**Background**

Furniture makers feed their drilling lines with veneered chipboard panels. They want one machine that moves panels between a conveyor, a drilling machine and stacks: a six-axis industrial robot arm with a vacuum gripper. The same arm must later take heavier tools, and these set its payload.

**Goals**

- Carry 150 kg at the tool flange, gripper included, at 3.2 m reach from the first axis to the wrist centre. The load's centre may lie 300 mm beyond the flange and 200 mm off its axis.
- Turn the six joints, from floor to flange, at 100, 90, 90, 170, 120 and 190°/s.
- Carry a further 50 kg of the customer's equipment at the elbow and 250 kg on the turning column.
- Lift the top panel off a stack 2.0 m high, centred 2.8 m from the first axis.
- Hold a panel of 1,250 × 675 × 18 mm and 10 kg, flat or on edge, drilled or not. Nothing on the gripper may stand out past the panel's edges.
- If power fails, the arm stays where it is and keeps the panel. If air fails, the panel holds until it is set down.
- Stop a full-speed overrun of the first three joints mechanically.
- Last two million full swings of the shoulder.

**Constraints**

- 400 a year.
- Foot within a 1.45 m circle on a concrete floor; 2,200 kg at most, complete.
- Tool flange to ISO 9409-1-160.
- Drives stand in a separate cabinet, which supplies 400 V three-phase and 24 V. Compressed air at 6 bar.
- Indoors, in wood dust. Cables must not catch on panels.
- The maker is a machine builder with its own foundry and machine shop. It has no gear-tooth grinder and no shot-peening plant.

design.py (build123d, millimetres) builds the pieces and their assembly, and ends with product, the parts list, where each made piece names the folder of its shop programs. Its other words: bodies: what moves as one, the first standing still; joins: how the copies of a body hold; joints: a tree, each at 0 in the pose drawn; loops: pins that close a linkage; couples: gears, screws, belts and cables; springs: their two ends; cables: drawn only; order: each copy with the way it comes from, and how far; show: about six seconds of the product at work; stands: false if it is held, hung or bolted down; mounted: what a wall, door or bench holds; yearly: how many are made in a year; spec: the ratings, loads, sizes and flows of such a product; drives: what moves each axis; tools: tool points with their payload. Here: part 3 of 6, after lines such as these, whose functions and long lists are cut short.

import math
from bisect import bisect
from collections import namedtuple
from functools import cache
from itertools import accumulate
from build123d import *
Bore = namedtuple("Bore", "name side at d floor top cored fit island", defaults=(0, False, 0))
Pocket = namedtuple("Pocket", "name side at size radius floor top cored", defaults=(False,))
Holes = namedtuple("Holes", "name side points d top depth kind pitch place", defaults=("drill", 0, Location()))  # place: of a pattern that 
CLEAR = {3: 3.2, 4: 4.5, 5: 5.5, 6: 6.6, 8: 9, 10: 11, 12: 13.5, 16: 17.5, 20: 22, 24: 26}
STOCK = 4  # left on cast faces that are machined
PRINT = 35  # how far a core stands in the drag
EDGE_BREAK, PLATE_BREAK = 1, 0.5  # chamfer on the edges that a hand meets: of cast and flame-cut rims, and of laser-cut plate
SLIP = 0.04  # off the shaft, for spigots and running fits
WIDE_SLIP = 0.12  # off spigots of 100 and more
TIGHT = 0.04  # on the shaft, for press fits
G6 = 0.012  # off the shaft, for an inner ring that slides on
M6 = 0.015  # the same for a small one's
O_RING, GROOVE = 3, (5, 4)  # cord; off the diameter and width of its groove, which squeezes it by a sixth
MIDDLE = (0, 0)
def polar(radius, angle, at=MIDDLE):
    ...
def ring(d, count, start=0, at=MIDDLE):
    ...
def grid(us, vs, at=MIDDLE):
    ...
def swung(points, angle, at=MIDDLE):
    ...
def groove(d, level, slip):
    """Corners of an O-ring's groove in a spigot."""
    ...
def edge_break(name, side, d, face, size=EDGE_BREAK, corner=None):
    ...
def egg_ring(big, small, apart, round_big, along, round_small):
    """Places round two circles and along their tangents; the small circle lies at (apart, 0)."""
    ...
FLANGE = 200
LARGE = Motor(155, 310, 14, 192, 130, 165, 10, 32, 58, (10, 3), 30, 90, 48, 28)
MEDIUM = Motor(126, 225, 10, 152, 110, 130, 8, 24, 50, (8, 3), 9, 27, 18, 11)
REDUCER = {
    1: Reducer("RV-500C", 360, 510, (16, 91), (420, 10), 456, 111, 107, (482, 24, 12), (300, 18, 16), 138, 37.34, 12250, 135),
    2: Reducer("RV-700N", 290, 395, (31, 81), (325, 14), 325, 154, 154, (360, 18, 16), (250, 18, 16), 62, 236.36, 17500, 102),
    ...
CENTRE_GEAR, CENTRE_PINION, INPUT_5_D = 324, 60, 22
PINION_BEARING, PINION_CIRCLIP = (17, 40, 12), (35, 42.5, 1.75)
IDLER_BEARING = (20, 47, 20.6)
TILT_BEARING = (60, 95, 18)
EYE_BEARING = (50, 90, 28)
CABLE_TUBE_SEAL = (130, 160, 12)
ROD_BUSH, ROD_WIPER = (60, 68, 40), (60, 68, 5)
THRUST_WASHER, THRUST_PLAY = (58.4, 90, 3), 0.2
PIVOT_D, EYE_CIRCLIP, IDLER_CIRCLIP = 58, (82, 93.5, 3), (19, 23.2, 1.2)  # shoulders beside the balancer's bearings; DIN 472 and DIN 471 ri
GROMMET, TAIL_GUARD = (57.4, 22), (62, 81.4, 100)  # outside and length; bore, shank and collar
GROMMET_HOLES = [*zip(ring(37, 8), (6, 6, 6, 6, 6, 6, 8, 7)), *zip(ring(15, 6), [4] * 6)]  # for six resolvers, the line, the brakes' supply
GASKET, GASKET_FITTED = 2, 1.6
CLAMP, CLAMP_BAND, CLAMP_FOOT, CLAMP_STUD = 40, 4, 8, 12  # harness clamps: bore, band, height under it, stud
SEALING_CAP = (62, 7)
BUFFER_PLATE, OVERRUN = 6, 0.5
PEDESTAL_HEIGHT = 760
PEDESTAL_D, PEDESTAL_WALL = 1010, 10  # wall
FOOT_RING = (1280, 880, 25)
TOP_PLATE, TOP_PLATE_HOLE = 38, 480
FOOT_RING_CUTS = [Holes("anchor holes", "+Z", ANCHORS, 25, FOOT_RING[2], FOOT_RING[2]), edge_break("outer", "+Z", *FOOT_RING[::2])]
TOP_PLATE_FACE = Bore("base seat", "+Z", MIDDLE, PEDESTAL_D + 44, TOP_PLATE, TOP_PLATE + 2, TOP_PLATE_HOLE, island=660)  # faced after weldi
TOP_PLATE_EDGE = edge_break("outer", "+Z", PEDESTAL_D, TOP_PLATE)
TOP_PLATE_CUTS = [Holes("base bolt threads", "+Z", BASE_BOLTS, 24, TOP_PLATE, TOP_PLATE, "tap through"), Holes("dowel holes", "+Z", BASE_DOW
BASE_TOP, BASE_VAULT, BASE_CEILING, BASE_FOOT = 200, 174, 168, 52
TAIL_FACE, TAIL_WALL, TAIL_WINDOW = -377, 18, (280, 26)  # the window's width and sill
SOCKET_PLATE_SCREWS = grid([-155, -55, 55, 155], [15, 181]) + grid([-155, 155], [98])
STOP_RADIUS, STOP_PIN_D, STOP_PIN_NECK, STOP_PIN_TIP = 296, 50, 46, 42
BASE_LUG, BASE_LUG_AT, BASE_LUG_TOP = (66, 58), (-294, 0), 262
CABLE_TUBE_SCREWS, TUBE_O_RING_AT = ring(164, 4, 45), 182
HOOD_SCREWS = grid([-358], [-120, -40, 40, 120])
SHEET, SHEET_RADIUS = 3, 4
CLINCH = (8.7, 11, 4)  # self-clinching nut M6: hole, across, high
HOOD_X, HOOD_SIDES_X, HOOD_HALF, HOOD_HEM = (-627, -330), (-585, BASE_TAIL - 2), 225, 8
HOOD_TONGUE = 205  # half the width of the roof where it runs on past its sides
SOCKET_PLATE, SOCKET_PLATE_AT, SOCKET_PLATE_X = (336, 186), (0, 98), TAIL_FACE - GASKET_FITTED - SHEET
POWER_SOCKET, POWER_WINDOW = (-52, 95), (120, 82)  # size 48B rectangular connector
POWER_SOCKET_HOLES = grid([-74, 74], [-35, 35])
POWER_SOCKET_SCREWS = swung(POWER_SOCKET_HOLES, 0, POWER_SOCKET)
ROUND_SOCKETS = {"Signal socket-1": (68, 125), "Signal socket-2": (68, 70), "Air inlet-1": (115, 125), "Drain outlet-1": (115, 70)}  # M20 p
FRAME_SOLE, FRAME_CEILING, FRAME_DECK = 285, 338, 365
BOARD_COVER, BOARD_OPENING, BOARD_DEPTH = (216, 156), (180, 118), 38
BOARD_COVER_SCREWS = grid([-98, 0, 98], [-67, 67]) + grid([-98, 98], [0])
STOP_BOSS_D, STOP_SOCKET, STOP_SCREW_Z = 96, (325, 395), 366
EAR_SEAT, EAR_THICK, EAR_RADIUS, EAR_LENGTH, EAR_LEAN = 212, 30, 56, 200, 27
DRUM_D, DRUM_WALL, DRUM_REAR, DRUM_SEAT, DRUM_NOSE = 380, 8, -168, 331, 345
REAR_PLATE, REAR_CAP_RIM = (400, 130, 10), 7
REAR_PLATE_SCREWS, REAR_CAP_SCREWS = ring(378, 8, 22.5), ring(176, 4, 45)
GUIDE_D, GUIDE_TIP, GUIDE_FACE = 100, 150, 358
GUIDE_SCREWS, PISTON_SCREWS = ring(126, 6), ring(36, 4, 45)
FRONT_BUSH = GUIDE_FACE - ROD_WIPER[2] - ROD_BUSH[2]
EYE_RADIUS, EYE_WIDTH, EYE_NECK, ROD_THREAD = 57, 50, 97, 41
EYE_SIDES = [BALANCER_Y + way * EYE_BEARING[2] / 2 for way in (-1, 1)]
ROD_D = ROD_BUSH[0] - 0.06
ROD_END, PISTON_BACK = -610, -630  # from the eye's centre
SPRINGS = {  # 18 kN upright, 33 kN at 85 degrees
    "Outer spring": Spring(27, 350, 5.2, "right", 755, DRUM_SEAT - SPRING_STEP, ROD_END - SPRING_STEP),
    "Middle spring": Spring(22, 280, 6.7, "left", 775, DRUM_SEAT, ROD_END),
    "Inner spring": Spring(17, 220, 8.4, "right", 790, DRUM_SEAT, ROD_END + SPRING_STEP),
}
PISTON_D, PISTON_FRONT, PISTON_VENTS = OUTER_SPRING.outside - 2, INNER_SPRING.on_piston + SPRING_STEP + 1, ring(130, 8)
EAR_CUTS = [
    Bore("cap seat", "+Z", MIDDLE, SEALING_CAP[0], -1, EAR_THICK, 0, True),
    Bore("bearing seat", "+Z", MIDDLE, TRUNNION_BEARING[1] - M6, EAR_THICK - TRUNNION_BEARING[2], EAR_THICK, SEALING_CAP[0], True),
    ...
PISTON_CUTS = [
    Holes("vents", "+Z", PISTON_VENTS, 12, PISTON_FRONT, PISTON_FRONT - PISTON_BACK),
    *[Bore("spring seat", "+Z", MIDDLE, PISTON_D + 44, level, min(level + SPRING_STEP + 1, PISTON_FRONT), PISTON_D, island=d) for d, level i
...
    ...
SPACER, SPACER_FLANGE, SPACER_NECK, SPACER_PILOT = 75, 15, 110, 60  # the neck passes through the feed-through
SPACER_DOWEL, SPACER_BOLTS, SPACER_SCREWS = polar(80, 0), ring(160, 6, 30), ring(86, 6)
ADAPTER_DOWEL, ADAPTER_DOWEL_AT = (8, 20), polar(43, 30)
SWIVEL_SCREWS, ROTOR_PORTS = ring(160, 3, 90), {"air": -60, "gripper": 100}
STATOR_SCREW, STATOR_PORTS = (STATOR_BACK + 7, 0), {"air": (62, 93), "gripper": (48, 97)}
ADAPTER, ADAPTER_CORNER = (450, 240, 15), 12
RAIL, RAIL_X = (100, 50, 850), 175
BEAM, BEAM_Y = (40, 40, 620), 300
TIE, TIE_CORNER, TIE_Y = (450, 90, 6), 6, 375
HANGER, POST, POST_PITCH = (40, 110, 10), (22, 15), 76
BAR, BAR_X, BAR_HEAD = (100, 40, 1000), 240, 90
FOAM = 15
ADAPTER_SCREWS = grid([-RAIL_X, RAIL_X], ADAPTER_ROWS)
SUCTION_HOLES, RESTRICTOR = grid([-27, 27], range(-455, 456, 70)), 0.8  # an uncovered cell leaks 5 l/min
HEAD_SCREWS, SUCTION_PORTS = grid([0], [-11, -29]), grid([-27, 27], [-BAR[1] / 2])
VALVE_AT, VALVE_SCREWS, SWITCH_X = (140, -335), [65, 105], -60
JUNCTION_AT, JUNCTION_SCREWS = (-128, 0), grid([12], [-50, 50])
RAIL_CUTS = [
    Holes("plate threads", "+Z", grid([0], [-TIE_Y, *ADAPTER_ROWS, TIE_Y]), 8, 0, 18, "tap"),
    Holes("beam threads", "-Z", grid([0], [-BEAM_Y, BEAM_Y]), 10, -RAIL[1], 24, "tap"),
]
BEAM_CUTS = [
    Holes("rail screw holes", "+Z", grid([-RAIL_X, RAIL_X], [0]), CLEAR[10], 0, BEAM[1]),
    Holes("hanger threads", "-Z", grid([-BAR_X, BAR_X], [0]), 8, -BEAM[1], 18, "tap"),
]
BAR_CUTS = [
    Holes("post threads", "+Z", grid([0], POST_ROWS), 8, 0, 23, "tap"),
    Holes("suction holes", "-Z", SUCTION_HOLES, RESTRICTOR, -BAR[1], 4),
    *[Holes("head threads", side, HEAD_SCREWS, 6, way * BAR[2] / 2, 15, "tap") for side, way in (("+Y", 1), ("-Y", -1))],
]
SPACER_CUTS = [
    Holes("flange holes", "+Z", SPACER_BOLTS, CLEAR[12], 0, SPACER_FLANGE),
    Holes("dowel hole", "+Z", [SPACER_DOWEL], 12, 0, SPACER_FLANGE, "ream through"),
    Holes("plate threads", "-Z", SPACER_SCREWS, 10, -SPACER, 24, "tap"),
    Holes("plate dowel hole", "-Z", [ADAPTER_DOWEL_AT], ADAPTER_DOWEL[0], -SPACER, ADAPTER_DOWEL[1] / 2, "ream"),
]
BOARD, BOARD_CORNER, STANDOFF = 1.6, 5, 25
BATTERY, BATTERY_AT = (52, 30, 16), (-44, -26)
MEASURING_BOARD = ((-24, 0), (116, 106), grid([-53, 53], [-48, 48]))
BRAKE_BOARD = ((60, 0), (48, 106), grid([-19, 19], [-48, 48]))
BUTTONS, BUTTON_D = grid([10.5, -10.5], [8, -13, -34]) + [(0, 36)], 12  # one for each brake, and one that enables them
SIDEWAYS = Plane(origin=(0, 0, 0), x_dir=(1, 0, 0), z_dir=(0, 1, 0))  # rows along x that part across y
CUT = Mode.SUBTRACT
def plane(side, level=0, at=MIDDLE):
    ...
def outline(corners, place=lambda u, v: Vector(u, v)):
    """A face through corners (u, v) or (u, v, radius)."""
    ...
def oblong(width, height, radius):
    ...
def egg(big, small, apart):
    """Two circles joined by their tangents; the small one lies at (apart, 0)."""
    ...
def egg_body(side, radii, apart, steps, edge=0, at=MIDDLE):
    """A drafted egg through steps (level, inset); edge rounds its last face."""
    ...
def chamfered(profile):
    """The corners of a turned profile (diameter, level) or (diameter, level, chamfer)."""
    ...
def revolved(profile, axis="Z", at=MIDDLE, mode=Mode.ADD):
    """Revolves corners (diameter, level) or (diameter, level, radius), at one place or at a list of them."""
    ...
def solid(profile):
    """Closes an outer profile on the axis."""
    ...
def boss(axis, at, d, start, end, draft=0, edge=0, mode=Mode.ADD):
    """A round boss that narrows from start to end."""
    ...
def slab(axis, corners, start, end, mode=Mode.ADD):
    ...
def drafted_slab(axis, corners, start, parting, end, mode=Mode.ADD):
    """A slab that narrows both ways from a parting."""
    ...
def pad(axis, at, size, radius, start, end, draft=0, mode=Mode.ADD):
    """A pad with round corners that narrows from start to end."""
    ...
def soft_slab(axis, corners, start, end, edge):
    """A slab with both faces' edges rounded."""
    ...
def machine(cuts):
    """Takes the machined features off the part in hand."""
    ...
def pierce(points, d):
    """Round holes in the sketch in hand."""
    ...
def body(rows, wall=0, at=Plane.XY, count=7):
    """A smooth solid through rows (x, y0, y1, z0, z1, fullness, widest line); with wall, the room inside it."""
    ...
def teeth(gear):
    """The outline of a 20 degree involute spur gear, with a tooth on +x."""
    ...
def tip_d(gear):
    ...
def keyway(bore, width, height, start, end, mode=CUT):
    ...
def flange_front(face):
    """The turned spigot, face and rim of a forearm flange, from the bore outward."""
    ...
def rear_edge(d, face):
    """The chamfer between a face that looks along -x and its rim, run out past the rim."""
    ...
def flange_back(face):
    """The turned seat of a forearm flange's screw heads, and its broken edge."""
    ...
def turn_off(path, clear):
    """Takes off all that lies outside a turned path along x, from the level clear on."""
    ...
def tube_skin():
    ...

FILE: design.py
@cache
def tube_core():
    with BuildPart() as part:
        revolved(solid([(TUBE_CORE[0][0], TUBE_TAIL - 70), *TUBE_CORE, (TUBE_CORE[-1][0], TUBE_FLANGE + 80)]), "X")
        for way in (-1, 1):
            pad("Y", (HATCH_X, 0), (HATCH[0] + 24, 190), 30, way * HATCH_PAD, way * 100, mode=CUT)
            pad("Y", (HATCH_X, 0), (152, 78), 39, way * 50, way * 125, 2)
    return part.part


def make_forearm_tube():
    with BuildPart() as part:
        add(tube_skin())
        add(tube_core(), mode=CUT)
        turn_off([(70, TUBE_TAIL), *TUBE_TAIL_TURNED], TUBE_TAIL - 10)
        turn_off(TUBE_NECK_TURNED, 140)
        turn_off(flange_front(TUBE_FLANGE), TUBE_FLANGE + 20)
        turn_off(flange_back(TUBE_FLANGE), TUBE_FLANGE - 40)
        machine(TUBE_CUTS)
    return part.part


@cache
def extender_skin():
    with BuildPart() as part:
        revolved(solid(EXTENDER_CAST), "X")
    return part.part


@cache
def extender_core():
    with BuildPart() as part:
        revolved(solid([(EXTENDER_CORE[0][0], TUBE_FLANGE - 70), *EXTENDER_CORE, (EXTENDER_CORE[-1][0], WRIST_JOINT + 80)]), "X")
    return part.part


EXTENDER_RECESS = [(TUBE_PILOT + 2, TUBE_FLANGE), (TUBE_PILOT, TUBE_FLANGE + 1), (TUBE_PILOT, TUBE_FLANGE + 8), (116, TUBE_FLANGE + 8)]
EXTENDER_EDGE = rear_edge(EXTENDER_CAST[0][0], TUBE_FLANGE)


def make_extender():
    with BuildPart() as part:
        add(extender_skin())
        add(extender_core(), mode=CUT)
        revolved([(116, TUBE_FLANGE - 10), (300, TUBE_FLANGE - 10), *EXTENDER_EDGE[::-1], *EXTENDER_RECESS], "X", mode=CUT)
        turn_off(flange_front(WRIST_JOINT), WRIST_JOINT + 20)
        turn_off(flange_back(WRIST_JOINT), WRIST_JOINT - 40)
        machine(EXTENDER_CUTS)
    return part.part


@cache
def wrist_skin():
    with BuildPart() as part:
        cheeks = ((GEAR_JOINT - STOCK, CHEEK_RADII), (0, (144.5, 111.5)), (CABLE_JOINT + STOCK, CABLE_CHEEK_RADII))
        loft([plane("+Y", y) * egg(*radii, CHEEK_LENGTH) for y, radii in cheeks], ruled=True)
        add(body(WRIST_NECK, at=SIDEWAYS))
        revolved(solid([(WRIST_COLLAR_D, WRIST_REAR - STOCK), (WRIST_COLLAR_D, WRIST_REAR + 40, 5), (200, WRIST_REAR + 46)]), "X")
    return part.part


@cache
def wrist_fork():
    return soft_slab("Y", [(190, -190, 25), (190, 190, 25), (-300, 190, 25), (-206, 70, 60), (-206, -70, 60), (-300, -190, 25)], -FORK_HALF, FORK_HALF, 22)


@cache
def wrist_core():
    with BuildPart() as neck:
        add(body(WRIST_NECK, 12, SIDEWAYS))
        pad("Z", (-360, -4), (184, 196), 20, -130, 130, mode=Mode.INTERSECT)
    with BuildPart() as part:
        add(neck.part)
        motor_room = [(-218, -68, 4), (-218, 68, 4), (-246, 100, 15), (-400, 92, 50), (-440, 40, 50), (-440, -40, 50), (-400, -92, 50), (-246, -100, 15)]
        slab("Y", motor_room, MOTOR_5_SEAT + STOCK, CABLE_FLOOR - 4)
        slab("Y", [(-219, -70, 12), (-219, 70, 12), (-424, 70, 66), (-424, -70, 66)], 90, CABLE_FLOOR + 5)
        revolved(solid([(124, WRIST_REAR - 70), (124, WRIST_REAR + 22), (196, WRIST_REAR + 62, 20), (200, -390)]), "X")
        add(egg_body("+Y", CABLE_CHEEK_RADII, CHEEK_LENGTH, [(CABLE_JOINT + 40, CHEEK_RIM + 2), (CABLE_JOINT + STOCK, CHEEK_RIM), (CABLE_FLOOR, CHEEK_RIM + 1)], 4))
        boss("Y", MIDDLE, 122, CABLE_FLOOR - 2, JOURNAL_SEAT + STOCK, 5, mode=CUT)
        boss("Y", MIDDLE, 62, FORK_HALF, CABLE_JOINT)
        add(egg_body("+Y", CHEEK_RADII, CHEEK_LENGTH, [(GEAR_JOINT - 40, CHEEK_RIM + 2), (GEAR_JOINT - STOCK, CHEEK_RIM), (GEAR_FLOOR, CHEEK_RIM + 1)], 4))
        boss("Y", IDLER_AT, 38, GEAR_FLOOR + 2, GEAR_FLOOR - STOCK, 5, mode=CUT)
        revolved(solid([(216, GEAR_JOINT), (214, CASE_5_SEAT - STOCK), (174, CASE_5_SEAT - STOCK), (174, -FORK_HALF)]), "Y")
        boss("Y", MOTOR_5_AT, 102, GEAR_JOINT, MOTOR_5_SEAT + 10)
        boss("Y", WRIST_CLAMP_AT, 40, MOTOR_5_SEAT, WRIST_CLAMP_SEAT, 5, mode=CUT)
        pad("Y", (FIXED_SADDLE[0], FIXED_SADDLE[1] - 8), (22, 68), 6, CABLE_FLOOR - 2, SADDLE_SEAT + 2, 3, CUT)
    return part.part


def make_wrist_housing():
    with BuildPart() as part:
        add(wrist_skin())
        add(wrist_fork(), mode=CUT)
        add(wrist_core(), mode=CUT)
        machine(WRIST_CUTS)
    return part.part


@cache
def gear_lid_skin():
    with BuildPart() as part:
        add(egg_body("+Y", CHEEK_RADII, CHEEK_LENGTH, [(GEAR_JOINT + STOCK, 0), (GEAR_JOINT - 16, 1), (GEAR_LID_TOP, 17)], 14))
        add(egg_body("+Y", (64, 56), CHEEK_LENGTH - 20, [(GEAR_LID_TOP + 2, 0), (GEAR_LID_TOP - 3, 4)]))
        for at, d in ((MIDDLE, 150), (IDLER_AT, 76), (MOTOR_5_AT, 54)):
            boss("Y", at, d, GEAR_LID_TOP + 2, GEAR_LID_TOP - 6, 35)
        boss("Y", OIL_PLUGS_5[1][0], 42, GEAR_LID_TOP + 2, OIL_PLUGS_5[1][1] - 2, 25)
        boss("Y", egg_ring(*CHEEK_RADII, CHEEK_LENGTH, *GEAR_LID_SPREAD), 39, GEAR_LID_TOP - 1, GEAR_LID_SEAT - 2, 2, mode=CUT)
    return part.part


@cache
def gear_lid_core():
    with BuildPart() as part:
        add(egg_body("+Y", CHEEK_RADII, CHEEK_LENGTH, [(GEAR_JOINT + PRINT, CHEEK_RIM + 2), (GEAR_JOINT + STOCK, CHEEK_RIM), (GEAR_LID_TOP + LID_WALL, CHEEK_RIM + 7)], 4))
        boss("Y", OIL_PLUGS_5[0][0], 36, GEAR_LID_TOP + 4, GEAR_LID_TOP + 18, 3, mode=CUT)
    return part.part


def make_wrist_gear_lid():
    with BuildPart() as part:
        add(gear_lid_skin())
        add(gear_lid_core(), mode=CUT)
        machine(GEAR_LID_CUTS)
    return part.part


@cache
def cable_lid_skin():
    with BuildPart() as part:
        add(egg_body("+Y", CABLE_CHEEK_RADII, CHEEK_LENGTH, [(CABLE_JOINT - STOCK, 0), (CABLE_LID_TOP, 2)], 11))
        boss("Y", egg_ring(*CABLE_CHEEK_RADII, CHEEK_LENGTH, *CABLE_LID_SPREAD), 39, CABLE_LID_TOP + 1, CABLE_LID_SEAT + 2, 2, mode=CUT)
    return part.part


@cache
def cable_lid_core():
    with BuildPart() as part:
        add(egg_body("+Y", CABLE_CHEEK_RADII, CHEEK_LENGTH, [(CABLE_JOINT - PRINT, CHEEK_RIM + 2), (CABLE_JOINT - STOCK, CHEEK_RIM), (CABLE_LID_TOP - LID_WALL, CHEEK_RIM + 5)], 4))
    return part.part


def make_wrist_cable_lid():
    with BuildPart() as part:
        add(cable_lid_skin())
        add(cable_lid_core(), mode=CUT)
        machine(CABLE_LID_CUTS)
    return part.part


@cache
def tilt_skin():
    tail = [(-drop, -half, half, *TILT_ROWS[0][3:]) for half, drop in (polar(TILT_RADIUS - 3, angle) for angle in (80, 70, 55, 40, 20))]
    with BuildPart() as part:
        add(body(tail + TILT_ROWS, at=SIDEWAYS, count=14))
        boss("Y", MIDDLE, 2 * TILT_RADIUS + 6, 0, -TILT_SIDE, 1.5, 3)
        boss("Y", MIDDLE, 130, 40, TILT_SIDE, 3, 3)
        pad("X", (0, STAY_SEAT - 12), (76, 30), 3, 110, CASE_6_SEAT + STOCK)
        boss("X", ZERO_6, 20, 110, CASE_6_SEAT + STOCK)
        boss("Y", MIDDLE, REDUCER[5].out - 2 * STOCK, -TILT_SIDE - 5, REDUCER_5_FACE - STOCK, 2, 3, CUT)
    return part.part

@cache
def tilt_core():
    with BuildPart() as part:
        pad("Z", (MOTOR_6_SEAT - STOCK - 110, 0), (220, 2 * TILT_SLOT), 4, -125, 125)
        revolved(solid([(72, 70), (72, 103), (140, 103, 3), (142, CASE_6_SEAT + 60)]), "X")
        boss("Y", MIDDLE, 60, 40, TILT_SIDE + 25, 1.5)
        slab("Y", GUIDE_LEDGE, TILT_SLOT, GUIDE_SEAT + 3, CUT)
        pad("X", (TILT_SLOT + 1, 0), (28, 30), 6, -110, 0)  # cable way to motor 6
        pad("Z", (0, TILT_SLOT + 1), (30, 28), 6, 0, 110)  # and to the feed-through
    return part.part


def make_tilt_body():
    with BuildPart() as part:
        add(tilt_skin())
        add(tilt_core(), mode=CUT)
        machine(TILT_CUTS)
    return part.part


def make_cable_guide():
    """It lines the tilt journal's bore, and carries the drum and the saddle of axis 5's loop."""
    outside, under, drum, crown = JOURNAL_BORE - 0.4, SADDLE_SEAT - GUIDE_WALL, 2 * LOOP_DRUM - SLEEVE_D, SADDLE_SEAT + SLEEVE_D
    tip, walls, inserts = outside - 2.4, 2 * GUIDE_WALL, [polar(LOOP_DRUM + out, SADDLE_ANGLE) for _, out in SADDLE_HOLES]
    with BuildPart() as rim:
        inside = drum - 2 * GUIDE_RIM
        foot = [(inside - walls, SADDLE_SEAT), (inside - walls, under + 1), (drum + walls, under + 1), (drum + walls, SADDLE_SEAT)]
        revolved([*foot, (drum, SADDLE_SEAT, GUIDE_FILLET), (drum - 0.6, crown, 0.8), (inside + 0.6, crown, 0.8), (inside, SADDLE_SEAT, GUIDE_FILLET)], "Y")
        drafted_slab("Y", [MIDDLE, *(polar(drum, SADDLE_ANGLE + turn) for turn in (-83, -33, 17))], under, crown + 1, crown + 2, CUT)
    with BuildPart() as part:
        revolved([(0, GUIDE_SEAT), (tip, GUIDE_SEAT), (outside, under, 6), (drum + 2 * SLEEVE_D, under), (drum + 2 * SLEEVE_D, SADDLE_SEAT, 1.5),
                  (outside - walls, SADDLE_SEAT, 6 + GUIDE_WALL), (tip - walls, GUIDE_SEAT + GUIDE_WALL), (0, GUIDE_SEAT + GUIDE_WALL)], "Y")
        slab("Y", GUIDE_MOUTH, GUIDE_SEAT, GUIDE_SEAT + GUIDE_WALL, CUT)
        slab("Y", swung([(LOOP_DRUM - 10, -16), (LOOP_DRUM + 23, -10, 5), (LOOP_DRUM + 23, 10, 5), (LOOP_DRUM - 10, 16)], SADDLE_ANGLE), under, SADDLE_SEAT)
        boss("Y", inserts, 2 * GUIDE_INSERT[1], under, SADDLE_SEAT - GUIDE_INSERT[2], 2)
        add(rim.part)
        boss("Y", GUIDE_FOOT_SCREWS, CLEAR[4], GUIDE_SEAT, GUIDE_SEAT + GUIDE_WALL, mode=CUT)
        boss("Y", inserts, GUIDE_INSERT[1], SADDLE_SEAT - GUIDE_INSERT[2], SADDLE_SEAT, mode=CUT)
    return part.part


# ======== Turned pieces: corners (diameter, level, chamfer) up the outside, then down the bore

TURNED = {
    "Cable tube": [(184, BASE_CEILING - 6, 0.5), (184, BASE_CEILING), (CABLE_TUBE_SEAL[0] - WIDE_SLIP, BASE_CEILING), *groove(CABLE_TUBE_SEAL[0], TUBE_O_RING_AT, WIDE_SLIP),
                   (CABLE_TUBE_SEAL[0] - WIDE_SLIP, FRAME_DECK + 3, 1.5), (116, FRAME_DECK + 3, 2), (116, BASE_CEILING - 6, 2)],
    "Stop pin": solid([(STOP_PIN_TIP, 212, 2), (STOP_PIN_TIP, BASE_LUG_TOP + 18), (STOP_PIN_D - SLIP, STOP_SOCKET[0] - 5), (STOP_PIN_D - SLIP, STOP_SCREW_Z - 6), (STOP_PIN_NECK, STOP_SCREW_Z - 6),
                       (STOP_PIN_NECK, STOP_SCREW_Z + 6), (STOP_PIN_D - SLIP, STOP_SCREW_Z + 6), (STOP_PIN_D - SLIP, STOP_SOCKET[1], 1)]),
    # The sleeve screw clamps the eye bearing's inner ring between the shaft's shoulder and the sleeve; both slide into the fork
    "Pivot shaft": [(PIVOT_FLANGE[0], FORK_FACE - PIVOT_FLANGE[1], 1), (PIVOT_FLANGE[0], FORK_FACE), (PIVOT_D - G6, FORK_FACE), (PIVOT_D - G6, EYE_SIDES[0], 0.8), (EYE_BEARING[0] - G6, EYE_SIDES[0]),
                    (EYE_BEARING[0] - G6, PIVOT_END, 2), (CLEAR[12], PIVOT_END), (CLEAR[12], FORK_FACE - PIVOT_FLANGE[1])],
    "Pivot sleeve": [(PIVOT_D - G6, EYE_SIDES[1], 0.5), (PIVOT_D - G6, ARM_FOOT_FACE - 2, 1), (0, ARM_FOOT_FACE - 2), (0, PIVOT_END + 1), (EYE_BEARING[0], PIVOT_END + 1), (EYE_BEARING[0], EYE_SIDES[1], 0.5)],
    "Piston rod": solid([(ROD_D, ROD_END, 1), (ROD_D, -EYE_NECK, 1.5), (33, -EYE_NECK), (33, 5 - EYE_NECK), (36, 5 - EYE_NECK), (36, ROD_THREAD - EYE_NECK, 1.5)]),
    "Guide sleeve": [(84, GUIDE_TIP, 2), (84, 270), (GUIDE_D - WIDE_SLIP, 314), (GUIDE_D - WIDE_SLIP, DRUM_NOSE), (150, DRUM_NOSE), (150, GUIDE_FACE, 1), (ROD_BUSH[1], GUIDE_FACE, 1), (ROD_BUSH[1], FRONT_BUSH),
                     (62, FRONT_BUSH), (62, GUIDE_TIP + ROD_BUSH[2]), (ROD_BUSH[1], GUIDE_TIP + ROD_BUSH[2]), (ROD_BUSH[1], GUIDE_TIP, 1)],
    "Rear cap": [(200, 0), (200, REAR_CAP_RIM, 0.5), (158, REAR_CAP_RIM), (116, 20), (0, 20), (0, 14), (112, 14), (112, 0)],
    "Tube wheel": [(tip_d(TUBE_WHEEL), TUBE_WHEEL.start), (tip_d(TUBE_WHEEL), TUBE_WHEEL.end), (138, TUBE_WHEEL.end), (138, CASE_FLOOR, 0.5), (WHEEL_SEAT_D, CASE_FLOOR, 1), (WHEEL_SEAT_D, NUT_FACE, 1),
                   (138, NUT_FACE, 0.5), (138, TUBE_WHEEL.start)],
    "Setting ring": [(SETTING_RING[1], 0, 0.5), (SETTING_RING[1], SETTING_RING[2], 0.5), (SETTING_RING[0], SETTING_RING[2], 0.8), (SETTING_RING[0], 0, 0.8)],
    "Layshaft": solid([(LAY_JOURNAL, COVER_BEARING_TOP - 16, 1), (LAY_JOURNAL, COVER_BEARING_TOP), (LAY_SEAT_D + TIGHT, COVER_BEARING_TOP, 0.5), (LAY_SEAT_D + TIGHT, LAY_PINION.start), (tip_d(LAY_PINION), LAY_PINION.start),
                       (tip_d(LAY_PINION), LAY_PINION.end), (LAY_SEAT_D, LAY_PINION.end), (LAY_SEAT_D, CASE_FLOOR), (LAY_JOURNAL, CASE_FLOOR), (LAY_JOURNAL, CASE_FLOOR + 16, 1)]),
    "Lay wheel": [(36, COVER_BEARING_TOP), (36, LAY_WHEEL.start), (tip_d(LAY_WHEEL), LAY_WHEEL.start), (tip_d(LAY_WHEEL), LAY_WHEEL.end), (46, LAY_WHEEL.end), (46, LAY_PINION.start),
                  (LAY_SEAT_D, LAY_PINION.start, 0.8), (LAY_SEAT_D, COVER_BEARING_TOP, 0.5)],
    "Motor 4 pinion": [(0, PINION_BEARING_TOP - PINION_BEARING[2] - 1), (PINION_JOURNAL, PINION_BEARING_TOP - PINION_BEARING[2] - 1, 1), (PINION_JOURNAL, PINION_BEARING_TOP), (PINION_NECK, PINION_BEARING_TOP),
                       (PINION_NECK, PINION_4.start), (tip_d(PINION_4), PINION_4.start), (tip_d(PINION_4), PINION_4.end), (PINION_NECK, PINION_4.end), (PINION_NECK, PINION_SHOULDER),
                       (52, PINION_SHOULDER, 9), (52, PINION_HUB_END, 1), (LARGE.shaft, PINION_HUB_END, 0.8), (LARGE.shaft, PINION_FLOOR), (0, PINION_FLOOR)],
    "Motor 5 pinion": [(tip_d(PINION_5), PINION_5.start), (tip_d(PINION_5), PINION_5.end), (44, PINION_5.end), (44, -132, 1), (MEDIUM.shaft, -132, 0.8), (MEDIUM.shaft, PINION_5.start, 0.5)],
    "Idler": [(tip_d(IDLER), IDLER.start), (tip_d(IDLER), IDLER.end), (70, IDLER.end), (70, IDLER.end + 6, 0.5), (41, IDLER.end + 6, 0.5), (41, IDLER.start + IDLER_BEARING[2]),
              (IDLER_BEARING[1] - M6, IDLER.start + IDLER_BEARING[2]), (IDLER_BEARING[1] - M6, IDLER.start, 0.8)],
    "Input wheel": [(tip_d(WHEEL_5), WHEEL_5.start), (tip_d(WHEEL_5), WHEEL_5.end), (44, WHEEL_5.end), (44, WHEEL_5.end + 4, 0.5), (INPUT_5_D, WHEEL_5.end + 4, 0.8), (INPUT_5_D, WHEEL_5.start, 0.5)],
    "Idler axle": solid([(IDLER_JOURNAL, IDLER.start - 4, 1), (IDLER_JOURNAL, IDLER.start - 1.3), (IDLER_CIRCLIP[0], IDLER.start - 1.3), (IDLER_CIRCLIP[0], IDLER.start), (IDLER_JOURNAL, IDLER.start),
                         (IDLER_JOURNAL, IDLER.start + IDLER_BEARING[2]), (30, IDLER.start + IDLER_BEARING[2]), (30, GEAR_FLOOR), (22 + TIGHT, GEAR_FLOOR), (22 + TIGHT, GEAR_FLOOR + 22, 1)]),
    "Tilt journal": [(TILT_BEARING[0] - G6, TILT_BEARING_SEAT, 1), (TILT_BEARING[0] - G6, TILT_SIDE), (JOURNAL_D - G6, TILT_SIDE, 0.8), (JOURNAL_D - G6, JOURNAL_SEAT),  # its bearing floats; reducer 5 locates the tilt body
                     (110, JOURNAL_SEAT), (110, JOURNAL_SEAT + 7, 1), (JOURNAL_BORE, JOURNAL_SEAT + 7, 4), (JOURNAL_BORE, TILT_BEARING_SEAT, 2)],
    "Tool disc": [(140, REDUCER_6_FACE - 4, 0.5), (140, DISC_BACK), (DISC_D, DISC_BACK, 1), (DISC_D, FLANGE, 2.5), (DISC_RECESS, FLANGE, 1), (DISC_RECESS, FLANGE - 8), (40, FLANGE - 8),
                  (40, REDUCER_6_FACE), (REDUCER[6].out, REDUCER_6_FACE), (REDUCER[6].out, REDUCER_6_FACE - 4, 0.8)],
    "Gripper spacer": [(SPACER_PILOT - SLIP, -SPACER - 6, 1), (SPACER_PILOT - SLIP, -SPACER), (SPACER_NECK - SLIP, -SPACER, 1), (SPACER_NECK - SLIP, -SPACER_FLANGE), (190, -SPACER_FLANGE, 1), (190, 0, 1),
                       (DISC_RECESS - WIDE_SLIP, 0), (DISC_RECESS - WIDE_SLIP, 6, 1), (48, 6, 1), (48, -SPACER - 6, 1)],
    "Post": [(POST[0], 0, 0.5), (POST[0], POST[1], 0.5), (CLEAR[8], POST[1]), (CLEAR[8], 0)],
}
DRILLED = {
    "Cable tube": [Holes("screw holes", "-Z", CABLE_TUBE_SCREWS, CLEAR[6], BASE_CEILING - 6, 6)],
    "Pivot shaft": [Holes("screw holes", "-Z", [(u, -v) for u, v in PIVOT_SCREWS], CLEAR[8], FORK_FACE - PIVOT_FLANGE[1], PIVOT_FLANGE[1])],
    "Pivot sleeve": [Holes("thread", "+Z", [MIDDLE], 12, ARM_FOOT_FACE - 2, ARM_FOOT_FACE - 3 - PIVOT_END, "tap through")],
    "Piston rod": [Holes("piston threads", "-Z", PISTON_SCREWS, 10, ROD_END, 23, "tap")],
    "Guide sleeve": [Holes("screw holes", "+Z", GUIDE_SCREWS, CLEAR[8], GUIDE_FACE, GUIDE_FACE - DRUM_NOSE)],
    "Rear cap": [Holes("screw holes", "-Z", REAR_CAP_SCREWS, CLEAR[6], 0, REAR_CAP_RIM)],
    "Tube wheel": [Holes("lightening holes", "-Z", ring(204, 8, 22.5), 50, TUBE_WHEEL.start, TUBE_WHEEL.end - TUBE_WHEEL.start)],
    "Layshaft": LAYSHAFT_CUTS,
    "Tilt journal": [Holes("screw holes", "+Z", JOURNAL_SCREWS, CLEAR[8], JOURNAL_SEAT + 7, 7)],
    "Tool disc": DISC_CUTS,
    "Gripper spacer": SPACER_CUTS,
}
# DIN 6885 keyways: bore, width, height over the bore, from, to
KEYWAYS = {
    "Tube wheel": (WHEEL_SEAT_D, TUBE_KEY[0], 4.9, NUT_FACE, CASE_FLOOR),
    "Lay wheel": (LAY_SEAT_D, LAY_KEY[0], 3.3, COVER_BEARING_TOP, LAY_PINION.start),
    "Motor 4 pinion": (LARGE.shaft, LARGE.key[0], 3.3, PINION_FLOOR + 4, PINION_HUB_END),
    "Motor 5 pinion": (MEDIUM.shaft, MEDIUM.key[0], 3.3, PINION_5.start, -132),
    "Input wheel": (INPUT_5_D, 6, 2.8, WHEEL_5.start, WHEEL_5.end + 4),
}


def turned(name, gear=None):
    web = tip_d(gear) - 4.5 * gear.module - 0.6 if gear else math.inf  # just under the teeth
    with BuildPart() as part:
        revolved([(web if gear and d == tip_d(gear) else d, level) for d, level in chamfered(TURNED[name])])
        machine(DRILLED.get(name, []))
        if name in KEYWAYS:
            keyway(*KEYWAYS[name])
        if gear:
            extrude(Pos(0, 0, gear.start) * Face(teeth(gear), [Wire.make_circle(web / 2)]), amount=gear.end - gear.start, dir=(0, 0, 1))
    return part.part


def make_cable_tube():
    return turned("Cable tube")


def make_setting_ring():
    return turned("Setting ring")


def make_stop_pin():
    return turned("Stop pin")


def make_pivot_shaft():
    return turned("Pivot shaft")


def make_pivot_sleeve():
    return turned("Pivot sleeve")


def make_piston_rod():
    return turned("Piston rod")


def make_guide_sleeve():
    return turned("Guide sleeve")


def make_rear_cap():
    return turned("Rear cap")


def make_tube_wheel():
    return turned("Tube wheel", TUBE_WHEEL)


def make_layshaft():
    return turned("Layshaft", LAY_PINION)


def make_lay_wheel():
    return turned("Lay wheel", LAY_WHEEL)


def make_motor_4_pinion():
    with BuildPart() as part:
        add(turned("Motor 4 pinion", PINION_4))
        shoulder = part.edges().filter_by(GeomType.CIRCLE).filter_by_position(Axis.Z, PINION_SHOULDER - 0.1, PINION_SHOULDER + 0.1)
        fillet(shoulder.sort_by(SortBy.RADIUS)[0], PINION_FILLET)
    return part.part


def make_motor_5_pinion():
    return turned("Motor 5 pinion", PINION_5)


def make_idler():
    return turned("Idler", IDLER)


def make_input_wheel():
    return turned("Input wheel", WHEEL_5)


def make_idler_axle():
    return turned("Idler axle")


def make_tilt_journal():
    return turned("Tilt journal")


def make_tool_disc():
    return turned("Tool disc")


def make_gripper_spacer():
    return turned("Gripper spacer")


def make_post():
    return turned("Post")


def make_spring(name):
    spring = SPRINGS[name]
    with BuildPart() as part:
        with BuildSketch():
            Circle(spring.outside / 2)
            Circle(spring.outside / 2 - spring.wire, mode=CUT)
        extrude(amount=spring.on_drum - EYE_REACH - spring.on_piston)
    return part.part


def make_outer_spring():
    return make_spring("Outer spring")


def make_middle_spring():
    return make_spring("Middle spring")


def make_inner_spring():
    return make_spring("Inner spring")


# ======== Plate and sheet


def make_foot_ring():
    with BuildPart() as part:
        with BuildSketch():
            Circle(FOOT_RING[0] / 2)
            Circle(FOOT_RING[1] / 2, mode=CUT)
        extrude(amount=FOOT_RING[2])
        machine(FOOT_RING_CUTS)
    return part.part


def make_pedestal_drum():
    with BuildPart() as part:
        with BuildSketch():
            Circle(PEDESTAL_D / 2)
            Circle(PEDESTAL_D / 2 - PEDESTAL_WALL, mode=CUT)
        extrude(amount=PEDESTAL_HEIGHT - FOOT_RING[2] - TOP_PLATE)
    return part.part


def make_top_plate():
    with BuildPart() as part:
        with BuildSketch():
            Circle(PEDESTAL_D / 2)
            Circle(TOP_PLATE_HOLE / 2, mode=CUT)
        extrude(amount=TOP_PLATE_FACE.top)
        machine([TOP_PLATE_FACE, TOP_PLATE_EDGE, *TOP_PLATE_CUTS])
    return part.part


def channel(half, back, tip):
    """Corners of a bent channel's section: half its outer width, the outside of its back, and its legs' ends."""
    inner, outer = back + math.copysign(SHEET, tip - back), SHEET_RADIUS + SHEET
    return [(-half, tip), (-half, back, outer), (half, back, outer), (half, tip), (half - SHEET, tip), (half - SHEET, inner, SHEET_RADIUS), (SHEET - half, inner, SHEET_RADIUS), (SHEET - half, tip)]


def make_connector_hood():
    """A roof over the plugs, outside the sealed socket plate."""
    with BuildPart() as part:
        slab("X", channel(HOOD_HALF, BASE_TOP, HOOD_HEM), *HOOD_SIDES_X)
        slab("Z", grid(HOOD_X, [-HOOD_TONGUE]) + grid(HOOD_X[::-1], [HOOD_TONGUE]), BASE_TOP - SHEET, BASE_TOP)
        machine([Holes("screw holes", "+Z", HOOD_SCREWS, CLEAR[8], BASE_TOP, SHEET)])
    return part.part


def make_socket_plate():
    with BuildPart() as part:
        with BuildSketch():
            with Locations(SOCKET_PLATE_AT):
                RectangleRounded(*SOCKET_PLATE, 8)
            with Locations(POWER_SOCKET):
                RectangleRounded(*POWER_WINDOW, 3, mode=CUT)
            pierce(ROUND_SOCKETS.values(), 20.5)
            pierce(POWER_SOCKET_SCREWS, CLINCH[0])
            pierce(SOCKET_PLATE_SCREWS, CLEAR[6])
        extrude(amount=SHEET)
    return part.part


def make_socket_gasket():
    with BuildPart() as part:
        with BuildSketch():
            with Locations(SOCKET_PLATE_AT):
                RectangleRounded(*SOCKET_PLATE, 8)
                RectangleRounded(TAIL_WINDOW[0], 2 * (SOCKET_PLATE_AT[1] - TAIL_WINDOW[1]), 12, mode=CUT)
            pierce(SOCKET_PLATE_SCREWS, CLEAR[6])
        extrude(amount=GASKET)
    return part.part


BOARD_POSTS = [at for middle, _, holes in (MEASURING_BOARD, BRAKE_BOARD) for at in swung(holes, 0, middle)]


def make_board_cover():
    with BuildPart() as part:
        with BuildSketch():
            RectangleRounded(*BOARD_COVER, 14)
            pierce(BOARD_COVER_SCREWS, CLEAR[6])
            pierce(BOARD_POSTS, 4.2)
            pierce(swung(BUTTONS, 0, BRAKE_BOARD[0]), BUTTON_D + 0.2)
        extrude(amount=SHEET)
    return part.part


def make_cover_gasket():
    with BuildPart() as part:
        with BuildSketch():
            RectangleRounded(*BOARD_COVER, 14)
            RectangleRounded(*BOARD_OPENING, 12, mode=CUT)
            pierce(BOARD_COVER_SCREWS, CLEAR[6])
        extrude(amount=GASKET)
    return part.part


def make_thrust_washer():
    with BuildPart() as part:
        with BuildSketch():
            Circle(THRUST_WASHER[1] / 2)
            Circle(THRUST_WASHER[0] / 2, mode=CUT)
        extrude(amount=THRUST_WASHER[2])
    return part.part


def make_stay():
    root, tip = STAY_SCREWS[0][0], STATOR_SCREW[0]
    side = [(root - 8, 36, 4), (root + 10, 36, 10), (tip + 7, 9, 5)]
    with BuildPart() as part:
        with BuildSketch():
            add(outline([(x, -y, radius) for x, y, radius in side] + side[::-1]))
            pierce([*STAY_SCREWS, STATOR_SCREW], CLEAR[6])
        extrude(amount=SHEET)
    return part.part


def bare_board(size, holes):
    with BuildPart() as part:
        with BuildSketch():
            RectangleRounded(*size, BOARD_CORNER)
            pierce(holes, CLEAR[3])
        extrude(amount=BOARD)
    return part.part


def make_measuring_board():
    return bare_board(*MEASURING_BOARD[1:])


def make_brake_board():
    return bare_board(*BRAKE_BOARD[1:])


def ear_outline():
    with BuildSketch() as sketch:
        Circle(EAR_RADIUS)
        add(outline([(-EAR_RADIUS, 0), (-EAR_RADIUS + 8, -EAR_LENGTH, 22), (EAR_RADIUS - 8, -EAR_LENGTH, 22), (EAR_RADIUS, 0)]))
    return sketch.sketch.face()


def make_balancer_ear():
    with BuildPart() as part:
        extrude(ear_outline(), amount=EAR_THICK)
        machine(EAR_CUTS)
    return part.part


def eye_outline():
    with BuildSketch() as sketch:
        Circle(EYE_RADIUS)
        Rectangle(EYE_NECK + STOCK, 66, align=(Align.MAX, Align.CENTER))
        fillet(sketch.vertices().filter_by_position(Axis.X, -EYE_RADIUS, -1), 30)
    return sketch.sketch.face()


EYE_END = Pocket("rod face", "-X", MIDDLE, (90, 70), 11, -EYE_NECK, -EYE_NECK - STOCK)


def make_rod_eye():
    with BuildPart() as part:
        extrude(eye_outline(), amount=EYE_WIDTH / 2, both=True)
        machine([EYE_END, *EYE_CUTS])
    return part.part


REAR_PLATE_CUTS = [Holes("screw holes", "+Z", REAR_PLATE_SCREWS, CLEAR[10], REAR_PLATE[2], REAR_PLATE[2]), Holes("cap threads", "+Z", REAR_CAP_SCREWS, 6, REAR_PLATE[2], REAR_PLATE[2], "tap through")]
REAR_PLATE_EDGE = edge_break("outer", "+Z", *REAR_PLATE[::2], PLATE_BREAK)


def make_rear_plate():
    with BuildPart() as part:
        with BuildSketch():
            Circle(REAR_PLATE[0] / 2)
            Circle(REAR_PLATE[1] / 2, mode=CUT)
        extrude(amount=REAR_PLATE[2])
        machine([REAR_PLATE_EDGE, *REAR_PLATE_CUTS])
    return part.part


def make_piston():
    with BuildPart() as part:
        with BuildSketch(Plane.XY.offset(PISTON_BACK)):
            Circle(PISTON_D / 2)
        extrude(amount=PISTON_FRONT - PISTON_BACK)
        for cut in PISTON_CUTS:
            machine([cut])
    return part.part


def make_tube_hatch():
    with BuildPart() as part:
        with BuildSketch():
            nose, half = HATCH[0] / 2, HATCH[1] / 2
            add(outline([(-nose - 12, 0, 14), (half - nose - 12, -half, 20), (nose, -half, 50), (nose, half, 50), (half - nose - 12, half, 20)]))
            pierce(HATCH_SCREWS, CLEAR[6])
        extrude(amount=SHEET)
    return part.part


def plate_rims(part):
    return [edge for face in part.faces().filter_by(Plane.XY) for edge in face.outer_wire().edges()]


def make_adapter_plate():
    with BuildPart() as part:
        with BuildSketch():
            RectangleRounded(*ADAPTER[:2], ADAPTER_CORNER)
            Circle(ADAPTER_PILOT.cored / 2, mode=CUT)
        extrude(amount=ADAPTER[2])
        chamfer(plate_rims(part), PLATE_BREAK)
        machine([ADAPTER_PILOT, *ADAPTER_CUTS])
    return part.part


ADAPTER_PILOT = Bore("spacer pilot", "+Z", MIDDLE, SPACER_PILOT, ADAPTER[2] - 8, ADAPTER[2], 52, True)
ADAPTER_CUTS = [Holes("dowel hole", "+Z", [ADAPTER_DOWEL_AT], ADAPTER_DOWEL[0], ADAPTER[2], ADAPTER[2], "ream through")] + [Holes(name, "+Z", points, CLEAR[size], ADAPTER[2], ADAPTER[2]) for name, points, size in (
    ("spacer screw holes", SPACER_SCREWS, 10), ("feed-through holes", SWIVEL_SCREWS, 6), ("rail screw holes", ADAPTER_SCREWS, 8), ("junction box holes", swung(JUNCTION_SCREWS, 0, JUNCTION_AT), 6))]


def make_tie_plate():
    with BuildPart() as part:
        with BuildSketch():
            RectangleRounded(*TIE[:2], TIE_CORNER)
            pierce(grid([-RAIL_X, RAIL_X], [0]), CLEAR[8])
            pierce(grid([SWITCH_X, *VALVE_SCREWS], [0]), CLEAR[6])
        extrude(amount=TIE[2])
        chamfer(plate_rims(part), PLATE_BREAK)
    return part.part


def make_hanger():
    with BuildPart() as part:
        with BuildSketch():
            RectangleRounded(*HANGER[:2], 8)
            pierce(grid([0], [-POST_PITCH / 2, 0, POST_PITCH / 2]), CLEAR[8])
        extrude(amount=HANGER[2])
    return part.part


def make_ejector_gasket():
    with BuildPart() as part:
        with BuildSketch():
            with Locations((0, -BAR[1] / 2)):
                RectangleRounded(*BAR[:2], 4)
            pierce(HEAD_SCREWS, CLEAR[6])
            pierce(SUCTION_PORTS, 24)
        extrude(amount=GASKET)
    return part.part


def make_foam_pad():
    with BuildPart() as part:
        with BuildSketch():
            RectangleRounded(BAR[0], BAR[2], 6)
            pierce(SUCTION_HOLES, 22)
        extrude(amount=FOAM)
    return part.part


# ======== Aluminium profiles, with their top at 0


def rail_section():
    width, height, _ = RAIL
    with BuildSketch() as sketch:
        with Locations((0, -height / 2)):
            RectangleRounded(width, height, 3)
            with GridLocations(53, 0, 2, 1):
                RectangleRounded(35, 40, 4, mode=CUT)
            with GridLocations(53, height, 2, 2):
                Rectangle(8, 4, mode=CUT)
            with GridLocations(width, 0, 2, 1):
                Rectangle(6, 8, mode=CUT)
    return sketch.sketch.face()


def beam_section():
    width, height, _ = BEAM
    with BuildSketch() as sketch:
        with Locations((0, -height / 2)):
            RectangleRounded(width, height, 3)
            with GridLocations(width, 0, 2, 1):
                Rectangle(12, 8, mode=CUT)
            with GridLocations(25, 0, 2, 1):
                RectangleRounded(7, 20, 1.5, mode=CUT)
    return sketch.sketch.face()


def bar_section():
    width, height, _ = BAR
    with BuildSketch() as sketch:
        with Locations((0, -height / 2)):
            RectangleRounded(width, height, 4)
            with GridLocations(54, 0, 2, 1):
                RectangleRounded(37, 32, 4, mode=CUT)  # vacuum chambers
    return sketch.sketch.face()


def make_rail():
    with BuildPart() as part:
        extrude(Plane.XZ * rail_section(), amount=RAIL[2] / 2, both=True)
        machine(RAIL_CUTS)
    return part.part


def make_cross_beam():
    with BuildPart() as part:
        extrude(Plane.YZ * beam_section(), amount=BEAM[2] / 2, both=True)
        machine(BEAM_CUTS)
    return part.part


def make_suction_bar():
    with BuildPart() as part:
        extrude(Plane.XZ * bar_section(), amount=BAR[2] / 2, both=True)
        machine(BAR_CUTS)
    return part.part


# ======== Bought units and standard parts

CAP_HEADS = {3: (5.5, 2.5), 4: (7, 3), 6: (10, 5), 8: (13, 6), 10: (16, 8), 12: (18, 10), 16: (24, 14), 20: (30, 17)}
SPIGOT, O_RING_AT = 9, 4.5  # length of a motor's spigot, and the place of its seal


def hexagon(flats, start, end, mode=Mode.ADD):
    slab("Z", ring(flats / math.cos(math.pi / 6), 6), start, end, mode)

@cache
def make_screw(standard, d, length):
    with BuildPart() as part:
        shank = [(d - 1.2, -length), (d, 0.6 - length), (d, 0)]
        if standard == "ISO4762":
            head, key = CAP_HEADS[d]
            revolved(solid([*shank, (head, 0), (head, 0.9 * d), (0.88 * head, d)]))
            hexagon(key, 0.45 * d, d, CUT)
        elif standard == "ISO7380":
            revolved(solid([*shank, (1.75 * d, 0), (1.75 * d, 0.4 * d, 0.35 * d), (0.8 * d, 0.55 * d)]))
            hexagon(0.65 * d, 0.2 * d, d, CUT)
        elif standard == "ISO4017":
            revolved(solid(shank))
            hexagon(1.5 * d, 0, 0.625 * d)
        else:
            revolved(solid(shank))
            hexagon(d / 2, -d / 2, 0, CUT)
    return part.part


@cache
def make_sleeve(bore, outside, width):
    with BuildPart() as part:
        revolved([(bore, 0), (outside, 0), (outside, width), (bore, width)])
    return part.part


@cache
def make_bearing_ring(size, inner):
    bore, outside, width = size
    race = (bore + outside) / 2 - 2 * SLIP * inner
    rollers, back = race + (outside - bore) / 5, bore if inner else outside
    with BuildPart() as part:
        revolved(chamfered([(back, 0, 0.6), (race, 0), (race, width / 4 + SLIP * inner), (rollers, width / 4 + SLIP * inner),
                            (rollers, 0.75 * width - SLIP * inner), (race, 0.75 * width - SLIP * inner), (race, width), (back, width, 0.6)]))
    return part.part


@cache
def make_roller_ring(size, track, rib, inner):
    """These bearings come apart: the outer ring keeps the rollers, and the inner one has one rib or none."""
    (bore, outside, width), lip = size, 3
    foot = [(rib, 0), (rib, lip), (track, lip)] if rib else [(track, 0)]
    corners = [(bore, 0, 0.6), *foot, (track, width, 0.6), (bore, width, 0.6)] if inner else \
        [(outside, 0, 0.6), (outside - 8, 0), (outside - 8, lip + SLIP), (track + SLIP, lip + SLIP), (track + SLIP, width - lip), (outside - 8, width - lip), (outside - 8, width), (outside, width, 0.6)]
    with BuildPart() as part:
        revolved(chamfered(corners))
    return part.part


def make_circlip(size):
    with BuildPart() as part:
        add(make_sleeve(*size))
        Box(size[1], size[0] / 6, 3 * size[2], align=(Align.MIN, Align.CENTER, Align.CENTER), mode=CUT)
    return part.part


def make_grease_nipple():
    with BuildPart() as part:
        revolved(solid([(8, -5), (8, 1), (4.5, 1), (4.5, 6), (6.5, 7.5), (6.5, 8.5), (4, 10.5)]))
        hexagon(9, 0.5, 3.5)
    return part.part


def make_buffer(stop):
    with BuildPart() as part:
        pad("Z", MIDDLE, stop.size[:2], 5, 0, BUFFER_PLATE)
        pad("Z", MIDDLE, stop.size[:2], 5, BUFFER_PLATE, stop.size[2], 0.5)
        boss("Z", stop.screws, CLEAR[stop.screw], 0, BUFFER_PLATE, mode=CUT)
        boss("Z", stop.screws, CAP_HEADS[stop.screw][0] + 1, BUFFER_PLATE, stop.size[2], mode=CUT)
    return part.part


def make_grommet():
    with BuildPart() as part:
        boss("Z", MIDDLE, GROMMET[0], 0, GROMMET[1], 0, 2)
        for at, d in GROMMET_HOLES:
            boss("Z", at, d, 0, GROMMET[1], mode=CUT)
    return part.part


def make_tail_guard():
    bore, shank, collar = TAIL_GUARD
    with BuildPart() as part:
        revolved([(bore + 10, -25), (shank, -25, 1), (shank, 0), (collar, 0), (collar, 14, 4), (bore, 14, 12), (bore, -10, 12)])
    return part.part


def make_push_button():
    """Its face lies sunk in a guard collar; its round stem stands on the brake board."""
    with BuildPart() as part:
        revolved(solid([(BUTTON_D - 1, -STANDOFF), (BUTTON_D - 1, -12), (BUTTON_D, -12), (BUTTON_D, 0), (18, 0), (18, 6, 1), (14, 6), (14, 1), (10, 1), (10, 3, 1)]))
    return part.part


def make_lip_seal(size):
    bore, outside, width = size
    with BuildPart() as part:
        revolved([(outside + 0.4, 0), (outside + 0.4, width), (bore + 3, width), (bore, width / 2), (bore, 2), (bore + 6, 2), (bore + 8, width - 3), (outside - 6, width - 3), (outside - 6, 0)])
    return part.part


def make_o_ring(spigot):
    with BuildPart() as part:
        Torus((spigot - GROOVE[0] + O_RING) / 2, O_RING / 2)
    return part.part


def make_sealing_cap():
    with BuildPart() as part:
        revolved([(0, 4), (56, 4), (56, 0), (SEALING_CAP[0] + 0.08, 0), (SEALING_CAP[0] + 0.08, SEALING_CAP[1]), (0, SEALING_CAP[1])])
    return part.part


def make_key(size):
    with BuildPart() as part:
        extrude(oblong(size[2], size[0], size[0] / 2), amount=size[1])
    return part.part


def make_dowel(d, length):
    with BuildPart() as part:
        revolved(chamfered(solid([(d, 0, d / 10), (d, length, d / 10)])))
    return part.part


def make_lock_nut():
    with BuildPart() as part:
        revolved([(NUT_D, 0), (145, 0), (145, 14), (133, 19), (NUT_D, 19)])
        with PolarLocations(72.5, 4):
            Box(12, 14, 40, mode=CUT)
    return part.part


def make_panel_nut(d, flats, high):
    with BuildPart() as part:
        hexagon(flats, 0, high)
        boss("Z", MIDDLE, d, 0, high, mode=CUT)
    return part.part


def make_anchor():
    with BuildPart() as part:  # only what stands above the floor
        revolved(solid([(24, -FOOT_RING[2]), (24, 0), (48, 0), (48, 4), (24, 4), (24, 32, 2)]))
        hexagon(36, 4, 25)
    return part.part


def make_clamp(bore):
    """The harness runs through it along x."""
    middle = (0, CLAMP_FOOT + CLAMP_BAND + bore / 2)
    with BuildPart() as part:
        revolved(solid([(10, -CLAMP_STUD), (10, 0), (14, 0), (14, CLAMP_FOOT + 2)]))
        revolved([(bore, -10), (bore + 2 * CLAMP_BAND, -10), (bore + 2 * CLAMP_BAND, 10), (bore, 10)], "X", middle)
        pad("X", (bore / 2 + 8, middle[1]), (14, 8), 2, -8, 8)
    return part.part


def make_saddle():
    """The sleeve runs under it along x, squeezed by 1."""
    (width, thick), inner = SADDLE_STRAP, SLEEVE_D - 1
    with BuildPart() as part:
        pad("Z", MIDDLE, (width, 2 * SADDLE_HOLES[1][1] + 10), 4, 0, thick)
        for grow, mode in ((thick, Mode.ADD), (0, CUT)):
            half = inner / 2 + grow
            slab("X", [(-half, 0), (half, 0), (half, inner + grow, half - 0.5), (-half, inner + grow, half - 0.5)], -width / 2, width / 2, mode)
        boss("Z", SADDLE_HOLES, CLEAR[4], 0, thick, mode=CUT)
    return part.part


def make_earth_lug():
    with BuildPart() as part:
        pad("Z", (0, 6), (11, 23), 5.5, 0, 1)
        boss("Y", (0, 3.2), 6, 9, 19)
        boss("Z", MIDDLE, 6.4, 0, 1, mode=CUT)
    return part.part


def make_clinch_nut(d):
    hole, across, high = CLINCH
    with BuildPart() as part:
        revolved([(d, -0.9), (hole, -0.9), (hole, 0), (across, 0), (across, high), (d, high)])
    return part.part


def make_oil_plug(d, reach, collar):
    with BuildPart() as part:
        revolved(solid([(d, -reach), (d, 0), (collar, 0), (collar, 3)]))
        hexagon(d / 2, 3 - d / 2, 3, CUT)
    return part.part


def make_fitting(thread, reach, bore, cap=0):
    """A round socket or hose fitting."""
    with BuildPart() as part:
        revolved(solid([(thread, -reach), (thread, 0), (thread + 3, 0), (thread + 3, 22, 1.5)]))
        hexagon(thread + 6, 0, 6)
        boss("Z", MIDDLE, bore, -reach, 22 - cap, mode=CUT)
    return part.part


def make_power_socket():
    with BuildPart() as part:
        pad("Z", MIDDLE, (165, 90), 6, 0, 4)
        pad("Z", MIDDLE, (132, 88), 6, 4, 40)
        pad("Z", MIDDLE, (118, 80), 3, 16, 40, mode=CUT)
        pad("Z", MIDDLE, (118, 80), 3, -18, 0)
        boss("Z", POWER_SOCKET_HOLES, CLEAR[6], 0, 4, mode=CUT)
    return part.part


def make_battery():
    with BuildPart() as part:
        pad("X", (0, BATTERY[2] / 2), BATTERY[1:], 6, -BATTERY[0] / 2, BATTERY[0] / 2)
    return part.part


def motor_plug(motor, way):
    """The mouth of the power (1), brake (0) or resolver (-1) plug, which points along +x."""
    return 0.42 * motor.square, way * 0.14 * motor.square, motor.length - 0.11 * motor.square


def rotor_profile(motor, gap=0):
    """Front journal, magnet drum, brake disc, rear journal and resolver."""
    steps = [(0.08, 0.52), (0.58, 0), (0.64, 0.56), (0.67, 0), (0.76, 0.34), (0.82, 0)]
    journal = motor.shaft + 3 + gap * 2 * SLIP
    corners, d = [(journal, -SPIGOT)], journal
    for along, across in steps:
        level, following = along * motor.length + gap * (-0.05 if across else 0.05), across * motor.square + gap if across else journal
        corners += [(d, level), (following, level)]
        d = following
    return solid(corners[:-1])
